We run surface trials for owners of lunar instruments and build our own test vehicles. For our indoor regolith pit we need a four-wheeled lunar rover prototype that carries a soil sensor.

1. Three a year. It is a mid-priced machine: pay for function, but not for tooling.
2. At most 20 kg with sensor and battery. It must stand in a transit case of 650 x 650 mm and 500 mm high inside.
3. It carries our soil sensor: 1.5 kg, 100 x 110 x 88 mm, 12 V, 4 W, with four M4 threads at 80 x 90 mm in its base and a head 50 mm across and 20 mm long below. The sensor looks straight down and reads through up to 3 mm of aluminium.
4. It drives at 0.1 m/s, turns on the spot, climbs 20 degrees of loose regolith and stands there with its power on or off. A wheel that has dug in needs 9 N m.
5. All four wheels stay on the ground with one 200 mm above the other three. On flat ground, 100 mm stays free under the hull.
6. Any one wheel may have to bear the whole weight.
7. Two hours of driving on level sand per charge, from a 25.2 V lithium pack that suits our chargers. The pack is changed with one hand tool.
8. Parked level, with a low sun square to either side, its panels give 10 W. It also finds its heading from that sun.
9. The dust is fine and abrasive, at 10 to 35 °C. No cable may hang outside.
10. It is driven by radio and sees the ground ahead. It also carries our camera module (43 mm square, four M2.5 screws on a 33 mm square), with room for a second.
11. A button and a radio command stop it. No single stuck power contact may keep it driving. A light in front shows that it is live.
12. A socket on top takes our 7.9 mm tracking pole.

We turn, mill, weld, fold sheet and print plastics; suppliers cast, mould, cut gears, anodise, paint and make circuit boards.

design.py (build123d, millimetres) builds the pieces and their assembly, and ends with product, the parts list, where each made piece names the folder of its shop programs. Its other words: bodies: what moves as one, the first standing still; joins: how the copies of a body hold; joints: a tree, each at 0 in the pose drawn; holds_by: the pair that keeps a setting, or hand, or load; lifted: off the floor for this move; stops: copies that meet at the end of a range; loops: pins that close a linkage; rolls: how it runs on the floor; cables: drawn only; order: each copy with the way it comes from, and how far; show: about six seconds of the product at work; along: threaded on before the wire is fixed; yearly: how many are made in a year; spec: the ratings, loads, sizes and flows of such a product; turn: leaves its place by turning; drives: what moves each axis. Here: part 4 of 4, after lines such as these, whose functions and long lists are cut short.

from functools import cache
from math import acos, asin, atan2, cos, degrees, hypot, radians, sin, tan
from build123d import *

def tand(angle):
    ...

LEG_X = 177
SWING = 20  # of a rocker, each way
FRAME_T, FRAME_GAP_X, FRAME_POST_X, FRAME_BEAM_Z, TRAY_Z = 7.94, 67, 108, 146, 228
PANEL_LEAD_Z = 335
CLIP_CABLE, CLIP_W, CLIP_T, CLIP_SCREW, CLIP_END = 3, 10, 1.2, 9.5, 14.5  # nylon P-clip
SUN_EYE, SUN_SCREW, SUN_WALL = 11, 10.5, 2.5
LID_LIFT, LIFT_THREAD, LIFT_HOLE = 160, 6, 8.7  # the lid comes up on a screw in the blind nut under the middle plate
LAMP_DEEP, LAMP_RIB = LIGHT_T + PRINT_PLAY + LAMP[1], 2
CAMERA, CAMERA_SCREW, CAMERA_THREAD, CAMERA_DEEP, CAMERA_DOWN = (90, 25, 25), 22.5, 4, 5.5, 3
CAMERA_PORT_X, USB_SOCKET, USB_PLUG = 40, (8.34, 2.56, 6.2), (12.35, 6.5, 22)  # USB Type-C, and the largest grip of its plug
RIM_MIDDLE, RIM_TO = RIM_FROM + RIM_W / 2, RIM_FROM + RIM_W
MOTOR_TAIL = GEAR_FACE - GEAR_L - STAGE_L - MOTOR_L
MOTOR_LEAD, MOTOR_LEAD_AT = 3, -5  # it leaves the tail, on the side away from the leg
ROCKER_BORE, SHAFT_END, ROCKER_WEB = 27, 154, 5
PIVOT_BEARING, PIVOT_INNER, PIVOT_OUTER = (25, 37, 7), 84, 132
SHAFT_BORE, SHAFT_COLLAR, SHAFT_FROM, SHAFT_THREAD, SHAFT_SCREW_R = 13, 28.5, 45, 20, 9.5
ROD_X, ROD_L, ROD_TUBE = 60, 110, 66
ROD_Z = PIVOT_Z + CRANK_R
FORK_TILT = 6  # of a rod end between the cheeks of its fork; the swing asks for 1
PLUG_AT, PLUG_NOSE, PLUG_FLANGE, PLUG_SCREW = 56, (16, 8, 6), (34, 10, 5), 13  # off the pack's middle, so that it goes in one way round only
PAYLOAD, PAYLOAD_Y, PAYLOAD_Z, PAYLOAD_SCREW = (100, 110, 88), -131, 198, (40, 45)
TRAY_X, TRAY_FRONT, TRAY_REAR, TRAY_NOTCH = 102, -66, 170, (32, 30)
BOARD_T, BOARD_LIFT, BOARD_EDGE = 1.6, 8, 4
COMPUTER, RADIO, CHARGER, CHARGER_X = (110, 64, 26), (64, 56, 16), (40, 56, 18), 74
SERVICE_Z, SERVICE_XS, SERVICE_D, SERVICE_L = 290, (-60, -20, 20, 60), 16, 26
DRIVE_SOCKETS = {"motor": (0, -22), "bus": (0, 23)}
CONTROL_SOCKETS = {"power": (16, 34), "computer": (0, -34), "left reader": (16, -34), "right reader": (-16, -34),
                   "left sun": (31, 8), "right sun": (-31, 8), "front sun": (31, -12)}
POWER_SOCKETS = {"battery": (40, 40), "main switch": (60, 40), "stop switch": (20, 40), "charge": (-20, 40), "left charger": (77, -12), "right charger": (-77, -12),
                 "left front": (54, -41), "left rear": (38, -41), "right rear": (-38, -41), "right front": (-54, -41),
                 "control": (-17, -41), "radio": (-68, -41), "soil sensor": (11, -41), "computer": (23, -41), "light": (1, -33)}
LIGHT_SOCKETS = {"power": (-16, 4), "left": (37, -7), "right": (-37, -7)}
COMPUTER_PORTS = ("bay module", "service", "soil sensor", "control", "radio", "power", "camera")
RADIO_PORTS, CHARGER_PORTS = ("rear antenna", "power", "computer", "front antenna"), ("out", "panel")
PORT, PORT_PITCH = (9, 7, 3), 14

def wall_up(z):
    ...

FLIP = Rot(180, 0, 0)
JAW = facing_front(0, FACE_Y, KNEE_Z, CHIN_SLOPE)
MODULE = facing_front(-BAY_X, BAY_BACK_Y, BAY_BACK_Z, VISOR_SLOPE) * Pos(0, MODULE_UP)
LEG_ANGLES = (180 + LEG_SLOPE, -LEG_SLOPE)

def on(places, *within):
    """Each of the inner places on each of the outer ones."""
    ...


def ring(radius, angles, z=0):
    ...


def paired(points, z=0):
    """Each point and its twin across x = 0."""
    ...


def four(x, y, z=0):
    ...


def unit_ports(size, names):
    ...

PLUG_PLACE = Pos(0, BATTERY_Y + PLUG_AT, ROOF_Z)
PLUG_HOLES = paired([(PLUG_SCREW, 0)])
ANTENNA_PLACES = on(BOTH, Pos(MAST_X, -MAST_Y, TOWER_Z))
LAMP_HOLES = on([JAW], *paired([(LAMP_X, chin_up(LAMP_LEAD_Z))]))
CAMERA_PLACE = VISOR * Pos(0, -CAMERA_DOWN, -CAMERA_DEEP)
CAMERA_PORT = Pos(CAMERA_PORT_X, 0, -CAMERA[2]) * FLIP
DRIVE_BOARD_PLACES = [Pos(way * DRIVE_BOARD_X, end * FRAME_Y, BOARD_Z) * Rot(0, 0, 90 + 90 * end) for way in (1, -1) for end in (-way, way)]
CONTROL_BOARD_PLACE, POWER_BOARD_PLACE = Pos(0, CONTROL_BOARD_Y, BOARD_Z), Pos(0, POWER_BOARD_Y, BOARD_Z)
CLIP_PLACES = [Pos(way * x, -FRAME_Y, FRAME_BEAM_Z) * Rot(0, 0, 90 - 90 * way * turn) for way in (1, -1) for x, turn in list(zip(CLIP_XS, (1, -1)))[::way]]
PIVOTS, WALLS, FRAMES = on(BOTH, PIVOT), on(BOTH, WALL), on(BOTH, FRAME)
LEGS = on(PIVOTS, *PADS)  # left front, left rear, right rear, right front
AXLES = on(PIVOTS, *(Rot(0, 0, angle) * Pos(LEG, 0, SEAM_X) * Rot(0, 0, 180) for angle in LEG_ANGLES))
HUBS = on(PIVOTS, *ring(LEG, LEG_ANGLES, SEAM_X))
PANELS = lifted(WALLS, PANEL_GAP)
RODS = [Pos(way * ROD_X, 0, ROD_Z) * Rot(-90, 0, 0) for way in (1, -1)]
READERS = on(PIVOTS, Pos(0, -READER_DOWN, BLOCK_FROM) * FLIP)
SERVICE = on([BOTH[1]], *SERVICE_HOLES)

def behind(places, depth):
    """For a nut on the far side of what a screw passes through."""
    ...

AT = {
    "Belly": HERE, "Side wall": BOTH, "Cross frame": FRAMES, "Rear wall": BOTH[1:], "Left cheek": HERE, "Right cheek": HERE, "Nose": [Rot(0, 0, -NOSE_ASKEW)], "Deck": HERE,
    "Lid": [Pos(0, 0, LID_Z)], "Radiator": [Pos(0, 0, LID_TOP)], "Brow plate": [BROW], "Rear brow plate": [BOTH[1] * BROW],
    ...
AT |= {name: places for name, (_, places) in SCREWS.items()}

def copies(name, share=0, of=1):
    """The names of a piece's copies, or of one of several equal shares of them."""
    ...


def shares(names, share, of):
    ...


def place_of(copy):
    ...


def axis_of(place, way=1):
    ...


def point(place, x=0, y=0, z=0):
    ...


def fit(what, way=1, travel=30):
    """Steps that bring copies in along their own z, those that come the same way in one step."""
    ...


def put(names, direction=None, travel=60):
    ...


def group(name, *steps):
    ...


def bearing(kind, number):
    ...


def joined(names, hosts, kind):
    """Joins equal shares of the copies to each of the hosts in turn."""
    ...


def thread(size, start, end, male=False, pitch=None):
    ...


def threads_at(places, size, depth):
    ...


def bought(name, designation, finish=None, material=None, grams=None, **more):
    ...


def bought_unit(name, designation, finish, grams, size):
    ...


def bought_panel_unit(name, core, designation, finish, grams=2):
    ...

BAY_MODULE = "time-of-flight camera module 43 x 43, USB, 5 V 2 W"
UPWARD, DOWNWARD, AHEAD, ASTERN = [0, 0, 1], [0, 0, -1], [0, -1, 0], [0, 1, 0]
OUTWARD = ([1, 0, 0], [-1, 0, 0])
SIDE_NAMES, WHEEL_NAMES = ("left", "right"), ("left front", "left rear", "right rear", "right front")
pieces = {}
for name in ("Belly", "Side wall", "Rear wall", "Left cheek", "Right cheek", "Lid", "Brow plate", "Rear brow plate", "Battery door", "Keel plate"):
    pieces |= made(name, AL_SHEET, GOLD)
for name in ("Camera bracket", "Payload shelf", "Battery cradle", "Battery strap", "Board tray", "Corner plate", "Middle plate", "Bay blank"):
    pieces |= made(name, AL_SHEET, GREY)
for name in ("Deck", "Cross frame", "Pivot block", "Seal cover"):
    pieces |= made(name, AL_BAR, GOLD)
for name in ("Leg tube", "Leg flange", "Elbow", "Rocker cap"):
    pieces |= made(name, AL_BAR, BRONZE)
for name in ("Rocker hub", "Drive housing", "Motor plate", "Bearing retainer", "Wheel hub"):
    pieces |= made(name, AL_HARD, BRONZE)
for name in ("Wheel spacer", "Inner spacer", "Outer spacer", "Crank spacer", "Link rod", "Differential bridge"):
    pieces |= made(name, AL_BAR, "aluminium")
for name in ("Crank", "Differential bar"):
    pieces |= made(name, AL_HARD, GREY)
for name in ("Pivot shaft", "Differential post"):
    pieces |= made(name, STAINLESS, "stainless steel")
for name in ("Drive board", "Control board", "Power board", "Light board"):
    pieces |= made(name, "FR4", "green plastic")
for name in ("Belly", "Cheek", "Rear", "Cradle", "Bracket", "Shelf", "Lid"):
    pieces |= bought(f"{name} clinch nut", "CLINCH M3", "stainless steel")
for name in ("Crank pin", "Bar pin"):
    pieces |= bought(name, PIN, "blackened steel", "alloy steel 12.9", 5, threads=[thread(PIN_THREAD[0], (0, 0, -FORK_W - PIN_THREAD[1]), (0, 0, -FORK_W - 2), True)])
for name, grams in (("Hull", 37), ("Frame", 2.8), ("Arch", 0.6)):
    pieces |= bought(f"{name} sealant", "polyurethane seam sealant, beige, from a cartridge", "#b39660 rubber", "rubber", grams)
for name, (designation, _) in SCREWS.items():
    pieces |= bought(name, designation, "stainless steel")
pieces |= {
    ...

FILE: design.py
    **bought("Post nut", "ISO4035 M12x1.5"), **bought("Post washer", "ISO7089 M12"), **bought("Pin nut", "ISO10511 M4"),
    **bought("Pin washer", "heavy washer DIN7349 M4, 12 x 1.6, zinc steel", "zinc steel", "zinc steel", 1.2),  # it spans the neck of the pin's thread
    **bought("Bar washer", "large or penny washer ISO7093 M6, 18 x 1.6, zinc steel", "zinc steel", "zinc steel", 2.8),
    **bought("Radiator clinch nut", "CLINCH M2.5", "stainless steel"),
    **bought("Lifting nut", "blind self-clinching nut M6", "stainless steel", "stainless steel", 5.5, threads=[thread(LIFT_THREAD, (0, 0, -1.4), (0, 0, 7))]),
    **bought("Panel standoff", "STANDOFF M3x4"), **bought("Board standoff", "STANDOFF M3x8"),
    **bought("Nose insert M3", "INSERT M3x4"), **bought("Nose insert M2.5", "INSERT M2.5x4"),
    **bought("Panel grommet", "EPDM membrane bushing, hole 10, for a 4 mm cable and a 2 mm panel", "black rubber", "rubber", 0.5),
    **bought("Tray grommet", "self-adhesive EPDM grommet strip for a 2 mm panel, 117 long", "black rubber", "rubber", 1.5),
    **bought("Lead clip", "nylon P-clip 3 mm, 10 wide, M4, black", "black plastic", "PA6", 0.5, flexible=True),
    **bought("Antenna", "stub antenna 2.4 GHz, 50 ohm, M12 stud with SMA socket", "black plastic", "ABS", 45, threads=[thread(12, (0, 0, 0), (0, 0, -15), True, 1)]),
    **bought("Antenna nut", "hex lock nut M12x1, 15 across flats, 2.5 high", "nickel", "brass", 2, threads=[thread(12, (0, 0, 0), (0, 0, 2.5), pitch=1)]),
    **bought("Panel unit nut", "hex lock nut M16x1, 19 across flats, 2.5 high", "nickel", "brass", 2.5, threads=[thread(SERVICE_D, (0, 0, 0), (0, 0, 2.5), pitch=1)]),
    **bought("Sun sensor", "two-axis sun sensor, I2C with a settable address, 3.3 V", "#14141c plastic", "aluminium", 4, threads=threads_at(paired([(SUN_SCREW, 0)]), 2, 3)),
    **bought("Bay module", BAY_MODULE, "black plastic", "aluminium", 35), **bought("Bay module lens", BAY_MODULE, "#1b3558 plastic", "glass", 3),
    **bought("Depth camera", "stereo depth camera 90 x 25 x 25, USB 3, 5 V 3.5 W", "aluminium", "aluminium", 72,
             threads=threads_at(on(paired([(CAMERA_SCREW, 0)], -CAMERA[2]), FLIP), 3, CAMERA_THREAD)),
    **bought_unit("Computer", "vision computer in a conduction-cooled case, 12 V 15 W", "black paint", 280, COMPUTER),
    **bought_unit("Radio", "two-antenna data radio 2.4 GHz, Ethernet, 12 V 5 W", "aluminium", 90, RADIO),
    **bought_unit("Solar charger", "MPPT boost charger, 20 V 1 A in, 29.4 V out", "blue paint", 60, CHARGER),
    **bought("Battery", "lithium-ion battery pack 7S4P 18650, 25.2 V 8 Ah, with protection board, thermistor and docking socket", "#2d6f3a plastic", "lithium-ion cells", 1450),
    **bought("Battery plug", "blind-mate battery plug with floating contacts, 2 poles, 60 V 15 A", "black plastic", "PA6", 7, threads=threads_at(on(PLUG_HOLES, FLIP), 3, PLUG_FLANGE[2])),
    **bought("Lamp strip", "self-adhesive blue COB LED strip 5 x 1.6, 105 long, 5 V 0.75 W", "blue plastic", "silicone", 1.2),
    **bought("Soil sensor", "hosted soil sensor, 12 V 4 W", "aluminium", "aluminium", 1500, threads=threads_at(on(four(*PAYLOAD_SCREW), FLIP), 4, 10)),  # reads through the belly
    **bought_panel_unit("Main switch", "button", "latching panel push switch 16 mm, 36 V 10 A", "black plastic"),
    **bought_panel_unit("Stop switch", "button", "latching stop push button 16 mm, with a mushroom head 30 mm across, normally closed, 36 V 3 A", "red plastic", 8),
    **bought_panel_unit("Charge socket", "insert", "keyed dust-tight panel socket, M16 bush, 2 contacts, 60 V 7 A", "black plastic"),
    **bought_panel_unit("Service socket", "insert", "keyed dust-tight panel socket, M16 bush, 8 contacts, Ethernet", "black plastic"),
}

ON_ROCKER = ("Pivot shaft", "Pivot bearing inner ring", "Inner spacer", "Crank spacer", "Crank", "Crank key", "Shaft nut", "Angle ring", "Crank pin",
             "Rocker hub", "Rocker screw", "Rocker cap", "Rocker cap screw", "Leg flange", "Leg screw", "Leg tube", "Elbow", "Elbow screw", "Drive housing", "Gearmotor",
             "Gearhead screw", "Motor plate", "Motor plate screw", "Wheel bearing inner ring", "Wheel spacer")
ON_WHEEL = ("Wheel", "Wheel hub", "Hub cap", "Hub cap screw", "Drive dog", "Gearmotor shaft", "Bearing retainer", "Retainer screw", "Wheel felt", "Wheel lip seal",
            "Wheel bearing outer ring", "Wheel bearing balls")
bodies = {
    "hull": ["Belly-1"],
    **{f"{side} rocker": shares(ON_ROCKER, k, 2) + [f"Rod end ball-{2 * k + 1}", f"Pin washer-{k + 1}", f"Pin nut-{k + 1}"] for k, side in enumerate(SIDE_NAMES)},
    **{f"{corner} wheel": shares(ON_WHEEL, k, 4) for k, corner in enumerate(WHEEL_NAMES)},
    **{f"{side} rod": shares(("Link rod", "Rod end", "Jam nut"), k, 2) for k, side in enumerate(SIDE_NAMES)},
    "bar": shares(("Differential bar", "Bar bearing outer ring", "Bar bearing balls", "Bar pin"), 0, 1) + copies("Rod end ball")[1::2] + shares(("Pin washer", "Pin nut"), 1, 2),
}

joins = [
    *joined("Leg flange", "Leg tube", "weld"), *joined("Elbow", "Leg tube", "weld"),  # TIG, in a jig: a butt weld on the flange's neck, dressed flush; a fillet at the elbow
    *joined("Belly clinch nut", "Belly", "press"), *joined("Cheek clinch nut", ["Left cheek-1", "Right cheek-1"], "press"),
    *joined("Rear clinch nut", "Rear wall", "press"), *joined("Cradle clinch nut", "Battery cradle", "press"),
    *joined("Bracket clinch nut", "Camera bracket", "press"), *joined("Shelf clinch nut", "Payload shelf", "press"),
    *joined("Lid clinch nut", "Lid", "press"), *joined("Radiator clinch nut", "Lid", "press"), *joined("Lifting nut", "Lid", "press"),
    *joined("Panel standoff", "Side wall", "press"), *joined("Board standoff", "Board tray", "press"),
    *joined("Nose insert M3", "Nose", "press"), *joined("Nose insert M2.5", "Nose", "press"),  # melted in with a hot tip
    *joined("Solar cell", "Solar panel", "solder"), *joined("Window", "Nose", "glue"), *joined("Light guide", "Nose", "glue"), *joined("Angle ring", "Crank", "glue"),
    *joined("Battery pad", "Battery cradle", "glue"), *joined("Door gasket", "Battery door", "glue"), *joined("Lamp strip", "Nose", "glue"), *joined("Tray grommet", "Board tray", "glue"),
    *joined("Wheel bearing inner ring", "Drive housing", "press"), *joined("Wheel bearing outer ring", "Wheel hub", "press"),  # the hub goes on warm
    *joined(copies("Pivot bearing inner ring")[1::2], "Pivot shaft", "press"),
    *joined("Hull sealant", "Belly", "glue"), *joined("Frame sealant", "Belly", "glue"), *joined("Arch sealant", "Pivot block", "glue"),
    *joined("Bar bearing inner ring", "Differential post", "press"), *joined("Bar bearing outer ring", "Differential bar", "press"),
    *joined("Wheel lip seal", "Bearing retainer", "press"), *joined("Pivot lip seal", "Seal cover", "press"),
    *([dowel, "Pivot block-1" if place_of(dowel).position.X > 0 else "Pivot block-2", "press"] for dowel in copies("Block dowel")),
]


def drive_steps(k):
    """A hub drive, built up from its housing."""
    name, out, mine = WHEEL_NAMES[k], OUTWARD[k // 2], lambda piece: copies(piece, k, 4)
    return [
        *group(f"{name} retainer", put(mine("Bearing retainer")), put(mine("Wheel felt"), out, 10), put(mine("Wheel lip seal"), out, 10)),
        *group(f"{name} motor", put(mine("Gearmotor") + mine("Gearmotor shaft")), put(mine("Motor plate"), out, 15), fit(mine("Gearhead screw"))),
        *group(f"{name} drive", put(mine("Drive housing")), put(f"@{name} retainer", out, 40), put(bearing("Wheel", 2 * k + 1), out, 35), put(mine("Wheel spacer"), out, 25),
               put(bearing("Wheel", 2 * k + 2), out, 15), put(f"@{name} motor", out, 100), fit(mine("Motor plate screw")), put(mine("Drive dog"), out, 15),
               put(mine("Wheel hub"), out, 45), fit(mine("Retainer screw"))),
        *group(f"{name} leg", put(mine("Leg tube")), fit(mine("Leg flange"), -1, 15), put(mine("Elbow"), axis_of(LEGS[k]), 20)),
    ]


def leg_screw_steps(k):
    """The screws of a leg's flange come in from the side, under the elbow."""
    names, way = copies("Leg screw", k, 4), lambda *move: [round(v, 3) for v in (LEGS[k] * Pos(*move)).position - LEGS[k].position]
    return [{"put": names[::2], "path": [way(0, 0, 15), way(40, 0, 0)]}, {"put": names[1::2], "path": [way(0, 0, 15), way(-40, 0, 0)]}]


def side_steps(k):
    """The groups of one side: link rod, crank, pivot, rocker, wall and solar panel."""
    side, out, inward, mine = SIDE_NAMES[k], OUTWARD[k], OUTWARD[1 - k], lambda piece: copies(piece, k, 2)
    legs = [put(f"@{WHEEL_NAMES[n]} leg", axis_of(LEGS[n]), 20) + leg_screw_steps(n) for n in (2 * k, 2 * k + 1)]
    drives = [put(f"@{WHEEL_NAMES[n]} drive", out, 40) + fit(copies("Elbow screw", n, 4)) for n in (2 * k, 2 * k + 1)]
    ends = [group(f"rod end {n}", put([f"Rod end-{n}", f"Rod end ball-{n}"]), fit([f"Jam nut-{n}"], -1, 20)) for n in (2 * k + 1, 2 * k + 2)]
    dowels = [dowel for dowel in copies("Block dowel") if place_of(dowel).position.X * out[0] > 0]
    return [
        *ends[0], *ends[1],
        *group(f"{side} link", put(mine("Link rod")), put(f"@rod end {2 * k + 1}", AHEAD, 20), put(f"@rod end {2 * k + 2}", ASTERN, 20)),
        *group(f"{side} crank", put(mine("Crank")), put(mine("Angle ring"), out, 10), put(f"@{side} link", UPWARD, 25), fit(mine("Crank pin")),
               fit([f"Pin washer-{k + 1}"], travel=15), fit([f"Pin nut-{k + 1}"], travel=15)),
        *group(f"{side} seal cover", put(mine("Seal cover")), put(mine("Pivot felt"), inward, 10), put(mine("Pivot lip seal"), inward, 10)),
        *group(f"{side} shaft", put(mine("Pivot shaft")), put(bearing("Pivot", 2 * k + 2), inward, 95), put(mine("Inner spacer"), inward, 90)),
        *group(f"{side} pivot", put(mine("Pivot block")), fit(dowels), put(bearing("Pivot", 2 * k + 1), out, 75), put(mine("Outer spacer"), out, 70), put(f"@{side} shaft", out, 110),
               put(f"@{side} seal cover", out, 35), fit(mine("Cover screw")), put(mine("Crank spacer"), inward, 45), fit(mine("Crank key"), travel=15),
               put(f"@{side} crank", inward, 40), put(mine("Shaft nut"), inward, 15), fit(mine("Angle reader")), fit(mine("Reader screw"))),
        *drive_steps(2 * k), *drive_steps(2 * k + 1),
        *group(f"{side} legs", put(mine("Rocker hub")), *legs, *drives),
        *group(f"{side} wall", put(mine("Side wall")), fit(mine("Panel standoff"), -1, 10), fit(mine("Panel grommet"), travel=10)),
        *group(f"{side} panel", put(mine("Solar panel")), fit(mine("Solar cell"), travel=10)),
    ]


order = [
    *side_steps(0), *side_steps(1),
    *(step for k, end in enumerate(("front", "rear")) for step in group(f"{end} frame", put(f"Cross frame-{k + 1}"), fit(copies("Stop pad", k, 2)), fit(copies("Stop screw", k, 2)))),
    *group("bar", put("Differential bar-1"), put(bearing("Bar", 1), DOWNWARD, 20), put(bearing("Bar", 2), DOWNWARD, 15), put("Differential post-1", UPWARD, 25),
           fit("Bar washer"), fit("Bar screw")),
    *group("chassis", put("@rear frame"), [{"put": [f"@{side} pivot"], "path": [[0, -15, 0], [0, 0, 240]]} for side in SIDE_NAMES], put("@front frame", AHEAD, 30),
           fit("Block screw"), put("@bar", ASTERN, 30), fit("Bar pin"), fit(copies("Pin washer", 1, 2), travel=15), fit(copies("Pin nut", 1, 2), travel=15),
           put("Differential bridge-1", UPWARD, 160), fit("Bridge screw"), fit("Post washer"), fit("Post nut"), fit("Keel plate"), fit("Keel plate screw")),
    *group("cradle", put("Battery cradle-1"), fit("Cradle clinch nut", travel=10), fit("Battery pad", -1, 60), fit("Battery plug", travel=15), fit("Plug screw")),
    *group("door", put("Battery door-1"), put("Door gasket-1", UPWARD, 10)),
    *group("payload", put("Payload shelf-1"), fit("Shelf clinch nut", travel=10), put("Soil sensor-1", UPWARD, 40), fit("Payload screw", travel=15)),
    *group("tray", put("Board tray-1"), fit("Board standoff", -1, 12), put("Tray grommet-1", AHEAD, 40), fit("Drive board"), fit("Control board"), fit("Power board"),
           fit("Board screw")),
    *group("deck", put("Deck-1"), fit("Sun sensor", -1, 35), fit("Sun sensor screw"), fit("Notch screw"), fit("Antenna"), fit("Antenna nut")),
    *(step for k, side in enumerate(SIDE_NAMES) for step in group(f"{side} cheek", put(f"{side.title()} cheek-1"), fit(copies("Cheek clinch nut", k, 2), travel=10))),
    *group("camera", put("Camera bracket-1"), fit("Bracket clinch nut", travel=10), fit("Depth camera", travel=10), fit("Camera screw", travel=10)),
    *group("nose", put("Nose-1"), fit("Nose insert M3", travel=10), fit("Nose insert M2.5", travel=10), fit("Window", travel=10), put(copies("Lamp strip"), AHEAD, 50),
           put("Light guide-1", AHEAD, 50), put("Light board-1", axis_of(JAW, -1), 30), fit("Chin screw"), fit("Light board nut", travel=10), put("Hatch-1", ASTERN, 40),
           fit("Hatch rim screw"), put("@camera", ASTERN, 60), fit(copies("Hatch screw")[:2]), put(["Bay module-1", "Bay module lens-1"], axis_of(MODULE), 45), fit("Bay blank", travel=45), fit("Module screw"),
           put("@left cheek", AHEAD, 60), put("@right cheek", AHEAD, 60), fit("Bay screw")),
    *group("rear wall", put("Rear wall-1"), fit("Rear clinch nut", travel=10),
           *(put([f"{name}-1", f"{name} {core}-1"], ASTERN, 35) for name, core in (("Main switch", "button"), ("Stop switch", "button"), ("Charge socket", "insert"), ("Service socket", "insert"))),
           fit("Panel unit nut")),
    *group("lid", put("Lid-1"), fit("Lid clinch nut", travel=10), fit("Radiator clinch nut", travel=10), fit("Lifting nut", travel=10), fit("Computer"), fit("Radio"),
           fit("Solar charger"), fit("Unit screw"), fit("Radiator"), fit("Radiator screw")),
    *put("Belly-1"), *fit("Belly clinch nut", travel=10),
    *put("@cradle", UPWARD), *fit("Cradle screw"),
    *put("@chassis", UPWARD, 100), *fit("Keel screw"), *put("@deck", UPWARD), *fit("Deck screw"), *put("@nose", AHEAD, 100), *fit("Nose foot screw"),
    *put("@rear wall", ASTERN, 80), *fit("Rear lip screw"),
    *put("@left wall", OUTWARD[0], 50), *put("@right wall", OUTWARD[1], 50), *fit("Wall screw"), *fit("Belly lip screw"), *fit("Strip screw"), *fit("Eave screw"),
    *({"put": [bead], "in_place": "poured"} for bead in shares(("Hull sealant", "Frame sealant", "Arch sealant"), 0, 1)),  # gunned in while the hull is empty
    *put("@left panel", OUTWARD[0], 20), *put("@right panel", OUTWARD[1], 20), *fit("Panel screw"),
    *put("@left legs", OUTWARD[0], 30), *put("@right legs", OUTWARD[1], 30), *fit("Rocker screw", travel=60), *fit("Rocker cap"), *fit("Rocker cap screw"),
    *fit("Wheel", travel=90), *fit("Hub cap"), *fit("Hub cap screw"),
    # The motors' plugs are now in hand at the shafts' inner ends. The payload goes in through the deck, the leads are clipped down, and the tray goes in over them.
    {"put": ["@payload"], "path": [[0, 48, 0], [0, 0, 110], [0, 100, 0], [0, 0, 170]]}, *fit("Shelf screw"), *fit(copies("Hatch screw")[2:]), *fit("Lead clip"), *fit("Clip screw"),
    {"put": ["@tray"], "turn": {"at": [0, TRAY_REAR, TRAY_Z], "axis": [1, 0, 0], "angle": -50}, "path": [[0, 0, 10], [0, -90, 0], [0, 0, 200]]}, *fit("Tray screw"),
    *put("Battery-1", DOWNWARD, 50), *put("Battery strap-1", DOWNWARD, 20), *fit("Strap screw"), *put("@door", DOWNWARD, 20), *fit("Door screw"),
    *put("@lid", UPWARD, LID_LIFT), *fit("Lid screw"), *fit("Radiator corner screw"),
    *fit("Corner plate"), *fit("Middle plate"), *fit("Rear fitting"), *fit("Plate screw"), *fit("Brow plate"), *fit("Rear brow plate"), *fit("Brow screw"),
]


def lead(d, finish, *corners, on_rocker=None):
    """A cable through its corners, each rounded to 3.4 diameters; on a rocker, its first two bends and the straight after them go with that rocker."""
    corners, stations = [Vector(corner) for corner in corners], []
    ways = [(b - a).normalized() for a, b in zip(corners, corners[1:])]
    for corner, before, after in zip(corners[1:], ways, ways[1:]):
        cut = 3.4 * d * tand(before.get_angle(after) / 2)
        stations += [(corner - before * cut, before), (corner + after * cut, after)] if cut > 0.01 else [(corner, before)]
    stations = [(corners[0], ways[0]), *stations, (corners[-1], ways[-1])]
    return {"d": d, "finish": finish, "through": [[on_rocker if on_rocker and k < 6 else "hull", [round(v, 2) for v in at], [round(v, 4) for v in way]]
                                                  for k, (at, way) in enumerate(stations)]}


def leaving(place, z=None, run=None):
    """The first two corners of a cable at a socket: straight out of it, to a height or for a length."""
    return [point(place), point(place, z=run or (z - place.position.Z) / axis_of(place)[2])]


def hop(d, finish, start, end, z, *loop, run=None):
    """From one socket to another at a height, by way of the corners of a slack loop; run: how far it first goes out of a socket that isn't upright."""
    return lead(d, finish, *leaving(start, z, run), *((x, y, z) for x, y in loop), *leaving(end, z)[::-1])


def sockets(place, table):
    return {name: place * Pos(x, y, BOARD_T) for name, (x, y) in table.items()}


def ports(name, k, size, names):
    return {key: AT[name][k] * port * Pos(0, 0, -PORT[2]) for key, port in unit_ports(size, names).items()}


def through_tray(way, x, y, low, high):
    return [(way * x, y, z) for z in (low, high)]


def motor_lead(k):
    """From the motor's tail up its leg, through the hollow pivot shaft, where it takes the rocker's twist, under its clip, and through the tray's notch."""
    side, rear, way = k // 2, "rear" in WHEEL_NAMES[k], OUTWARD[k // 2][0]
    in_shaft, clip = PIVOTS[side] * ring(2, LEG_ANGLES)[k % 2], CLIP_PLACES[k] * Pos(0, 0, CLIP_T + CLIP_CABLE / 2)
    (x, y, low), high = point(clip), 280 if rear else 272
    return lead(MOTOR_LEAD, DATA, *leaving(AXLES[k] * Pos(MOTOR_LEAD_AT, 0, MOTOR_TAIL) * FLIP, run=10.6), point(in_shaft, z=LEG_X), point(in_shaft, z=SHAFT_END - 10),
                point(in_shaft, z=SHAFT_FROM), point(in_shaft, z=abs(x)), (x, y + 10, low), (x, y, low), *through_tray(1, x, -48, low, high),
                *leaving(DRIVES[k]["motor"], high)[::-1], on_rocker=f"{SIDE_NAMES[side]} rocker")


def side_leads(k):
    side, way = SIDE_NAMES[k], OUTWARD[k][0]
    reader = READERS[k] * Pos(0, 0, 6)
    return [
        lead(3, DATA, *leaving(reader, run=64), (way * 11, -8, 172), *through_tray(way, 16, -48, 180, 262), *leaving(CONTROL[f"{side} reader"], 262)[::-1]),
        lead(2, SUPPLY, *leaving(LAMP_HOLES[k] * Pos(0, 0, -LAMP_DEEP) * FLIP, run=25.1), *leaving(LIGHT[side], run=17.5)[::-1]),
        lead(3, DATA, *leaving(AT["Sun sensor"][k + 1] * SUN_BACK, 325), *leaving(CONTROL[f"{side} sun"], 308)[::-1]),
    ]


SUPPLY, DATA, COAX = "red plastic", "black plastic", "brown plastic"
DRIVES = [sockets(place, DRIVE_SOCKETS) for place in DRIVE_BOARD_PLACES]
CONTROL, POWER = sockets(CONTROL_BOARD_PLACE, CONTROL_SOCKETS), sockets(POWER_BOARD_PLACE, POWER_SOCKETS)
PC, LINK = ports("Computer", 0, COMPUTER, COMPUTER_PORTS), ports("Radio", 0, RADIO, RADIO_PORTS)
CHARGERS, PANEL_TAILS = [ports("Solar charger", k, CHARGER, CHARGER_PORTS) for k in (0, 1)], on(PANELS, Pos(0, wall_up(PANEL_LEAD_Z)) * FLIP)
TAILS, ANTENNA_TAILS, SUN_BACK = behind(SERVICE, SERVICE_L), behind(ANTENNA_PLACES, 20), Pos(0, 0, -7) * FLIP
SOIL = on(AT["Soil sensor"], *paired([(PORT_PITCH, 10)], PAYLOAD[2]))
LIGHT = {name: AT["Light board"][0] * Pos(at) * FLIP for name, at in LIGHT_SOCKETS.items()}
BATTERY_OUT = PLUG_PLACE * Pos(0, PLUG_FLANGE[1] / 2, 7) * Rot(-90, 0, 0)

# Each lead is drawn as one sleeved PTFE cable, without its ties and plugs
# It ends in a keyed plug at each board and unit, and is soldered at the solar panels, lamp strips, switches, panel sockets and battery plug.
# Each voltage and duty has a plug of its own family or pole count: battery XT30, main switch VH, chargers and charge socket Micro-Fit (2 and 4 poles),
# stop switch XH-3, 12 V XH-2, drives XH-4, control XH-9, and PH for the light board and all that hangs on the control board.
# A motor's plug is 9 x 5 across: it stays on its lead, passes the drive housing, the elbow, the leg and the shaft, and the socket's two latches hold it.
# A clip on the front frame anchors each motor's lead, so that the rocker's twist ends there.
# Each lead to the lid lies in a loop that leaves it 30 or more of slack with the lid raised by LID_LIFT.
# Supply rails
#   VBAT   21 to 29.4 V, 10 A: battery (with its protection board and thermistor) > battery plug > fuse F1 > main switch, on the power board.
#          Each solar panel (20 V, 0.8 A, with a bypass diode across each row) charges it through its MPPT charger, and the charge socket
#          (29.4 V, 4 A) through fuse F2; both come in ahead of the main switch, so that it turns the rover off in sunlight too.
#   VMOT   VBAT through relays K2 and K1 in series, 6.8 A at the peak. K1 closes first; the precharge switch Q3 then fills the drives' 880 uF
#          through 10 ohms (2.9 A) for 0.1 s. K2 closes once VMOT is measured within 2 V of VBAT, and Q3 opens again, so that nothing bridges K2
#          and either relay alone cuts the drives. VMOT is also read with K1 and with Q3 on alone, which shows up a welded contact or a shorted switch.
#          Both coils and Q3 hang on the stop switch. The control board drops all three at a remote stop or a watchdog timeout,
#          on pins that float in reset, against 10 k. The computer stays on. Dropped, K1 empties VMOT into a wirewound resistor.
#          There is no holding brake: at too much tilt the drives stop and hold under power; without power a relay on each drive board
#          shorts its motor's windings, and they and the gearhead's friction leave at most a creep.
#   12 V   3 A converter on the power board, 2.5 A in all: computer 1.25 A, both cameras through its USB 0.5 A, radio 0.4 A, soil sensor 0.35 A.
#          Its choke of 68 uH ripples 0.7 A at 29.4 V, and peaks at 2.9 A (3.35 A at full load), of the 6 A that it bears. A suppressor clamps the rail.
#   5 V    3 A converter on the power board: control board, light board and lamp strips, 0.7 A in all.
#   3.3 V  a regulator on the control board (with the angle readers and the sun sensors) and on each drive board.
# What                              Driver or input                        Cable
#   wheel motor, 1.7 A peak (4)     DRV8313, 2.5 A, on its drive board     10 cores, through the leg and the pivot shaft
#   its Hall sensors and encoder    timer inputs of that board's STM32     the same cable; open collectors, pulled up to 3.3 V
#   drive board (4)                 VMOT and CAN from the power board      4 cores
#   angle reader (2)                SPI of the control board               5 cores, through the tray
#   sun sensor (3)                  I2C of the control board               4 cores
#   light board                     5 V of the power board                 2 cores, through the tray
#   lamp strip (2)                  sockets of the light board             2 cores
#   depth camera, bay module        USB of the computer, with their 5 V    one each
#   soil sensor, radio              12 V, and a port of the computer       two each; a coaxial lead to each antenna
#   stop switch, main switch        the coils of K1 and K2; VBAT           2 cores each
cables = [
    *(motor_lead(k) for k in range(4)),
    *(hop(4, SUPPLY, DRIVES[k]["bus"], POWER[corner], 266 if "rear" in corner else 276) for k, corner in enumerate(WHEEL_NAMES)),
    *side_leads(0), *side_leads(1),
    lead(5, SUPPLY, *leaving(BATTERY_OUT, run=30), (POWER_SOCKETS["battery"][0], 200, 272), *leaving(POWER["battery"], 272)[::-1]),
    *(lead(d, SUPPLY, point(tail), *leaving(POWER[name], SERVICE_Z)[::-1]) for d, tail, name in zip((5, 4, 5), TAILS, ("main switch", "stop switch", "charge"))),
    hop(4, SUPPLY, POWER["control"], CONTROL["power"], 268), hop(4, SUPPLY, POWER["soil sensor"], SOIL[0], 302), hop(4, DATA, PC["radio"], LINK["computer"], 340),
    lead(3, DATA, *leaving(AT["Sun sensor"][0] * SUN_BACK, run=45), *leaving(CONTROL["front sun"], 300)[::-1]),
    # The light board's lead passes outside the payload shelf's leg, which keeps it out of the soil sensor's view.
    lead(3, SUPPLY, *leaving(LIGHT["power"], 160), (-74, -176, 160), (-74, -74, 160), *through_tray(-1, 22, -56, 160, 288), *leaving(POWER["light"], 288)[::-1]),
    # from the hull to the lid
    hop(4, SUPPLY, PANEL_TAILS[0], CHARGERS[0]["panel"], 315, (-30, 80), run=45),
    hop(4, SUPPLY, PANEL_TAILS[1], CHARGERS[1]["panel"], 295, (-100, -100), run=45),
    hop(4, SUPPLY, POWER["left charger"], CHARGERS[0]["out"], 335, (100, 160), (40, 170)),
    hop(4, SUPPLY, POWER["right charger"], CHARGERS[1]["out"], 320, (-70, 160), (10, 100)),
    hop(3, COAX, ANTENNA_TAILS[0], LINK["front antenna"], 335, (-10, -130)),
    hop(3, COAX, ANTENNA_TAILS[1], LINK["rear antenna"], 295, (-90, 70)),
    hop(4, SUPPLY, POWER["radio"], LINK["power"], 305, (-20, -100)),
    hop(4, SUPPLY, POWER["computer"], PC["power"], 295, (90, 190)),
    hop(3, DATA, CONTROL["computer"], PC["control"], 335, (-60, 10), (-70, -80)),
    hop(4, DATA, SOIL[1], PC["soil sensor"], 330, (70, -100), (0, -10)),
    hop(4, DATA, TAILS[3], PC["service"], 315, (40, 190), run=18),
    hop(4, DATA, CAMERA_PLACE * CAMERA_PORT, PC["camera"], 340, (-80, -170), run=USB_PLUG[2] + 14),
    hop(4, DATA, MODULE * Pos(0, 0, -14) * FLIP, PC["bay module"], 305, (30, -170), run=15),
]

product = {
    "name": "Lunar rover prototype",
    "yearly": 3,
    "pieces": pieces,
    "bodies": bodies,
    "joins": joins,
    "joints": [
        *({"name": f"{side} rocker", "type": "hinge", "on": "hull", "moves": f"{side} rocker", "at": point(PIVOTS[k], z=PIVOT_OUTER), "axis": [1, 0, 0],
           "range": [-SWING, SWING], "lifted": True, "holds_by": "load"} for k, side in enumerate(SIDE_NAMES)),
        {"name": "differential", "type": "hinge", "on": "hull", "moves": "bar", "at": [0, ROD_L, ROD_Z], "axis": UPWARD, "range": [-14, 14], "lifted": True},
        *({"name": f"{side} rod", "type": "ball", "on": f"{side} rocker", "moves": f"{side} rod", "at": point(RODS[k]), "axis": [1, 0, 0],
           "range": {"tilt": [-FORK_TILT, FORK_TILT], "lean": [-FORK_TILT, FORK_TILT], "turn": [-25, 25]}} for k, side in enumerate(SIDE_NAMES)),
        *({"name": f"{corner} wheel", "type": "hinge", "on": f"{SIDE_NAMES[k // 2]} rocker", "moves": f"{corner} wheel", "at": point(HUBS[k], z=RIM_MIDDLE),
           "axis": [1, 0, 0]} for k, corner in enumerate(WHEEL_NAMES)),
    ],
    "loops": [{"between": [f"{side} rod", "bar"], "type": "ball", "at": point(RODS[k], z=ROD_L), "axis": UPWARD} for k, side in enumerate(SIDE_NAMES)],
    "stops": [{"joint": "left rocker", "at": SWING, "between": ["Crank-1", "Stop pad-1"]}, {"joint": "left rocker", "at": -SWING, "between": ["Crank-1", "Stop pad-4"]},
              {"joint": "right rocker", "at": SWING, "between": ["Crank-2", "Stop pad-2"]}, {"joint": "right rocker", "at": -SWING, "between": ["Crank-2", "Stop pad-3"]}],
    "drives": [{"joint": f"{corner} wheel", "by": [f"Gearmotor-{k + 1}", f"Gearmotor shaft-{k + 1}"], "rated": 2.5, "peak": 10, "speed": 66, "brake": False}
               for k, corner in enumerate(WHEEL_NAMES)],
    "rolls": {"along": AHEAD, "wheels": [[f"{corner} wheel", f"Wheel-{k + 1}"] for k, corner in enumerate(WHEEL_NAMES)]},
    "cables": cables,
    "order": order,
    "show": [{"move": {"roll": 450}, "seconds": 2.5}, {"move": {"left rocker": 15}, "seconds": 1}, {"move": {"left rocker": -15}, "seconds": 1.5},
             {"move": {"left rocker": 0}, "seconds": 0.8}, {"move": {"roll": 0}, "seconds": 2}],
    "spec": {"grams": 20000, "volts": 25.2, "loads": [{"joint": "left rocker", "newton_metres": 40}, {"joint": "left front wheel", "newton_metres": 9}]},
}
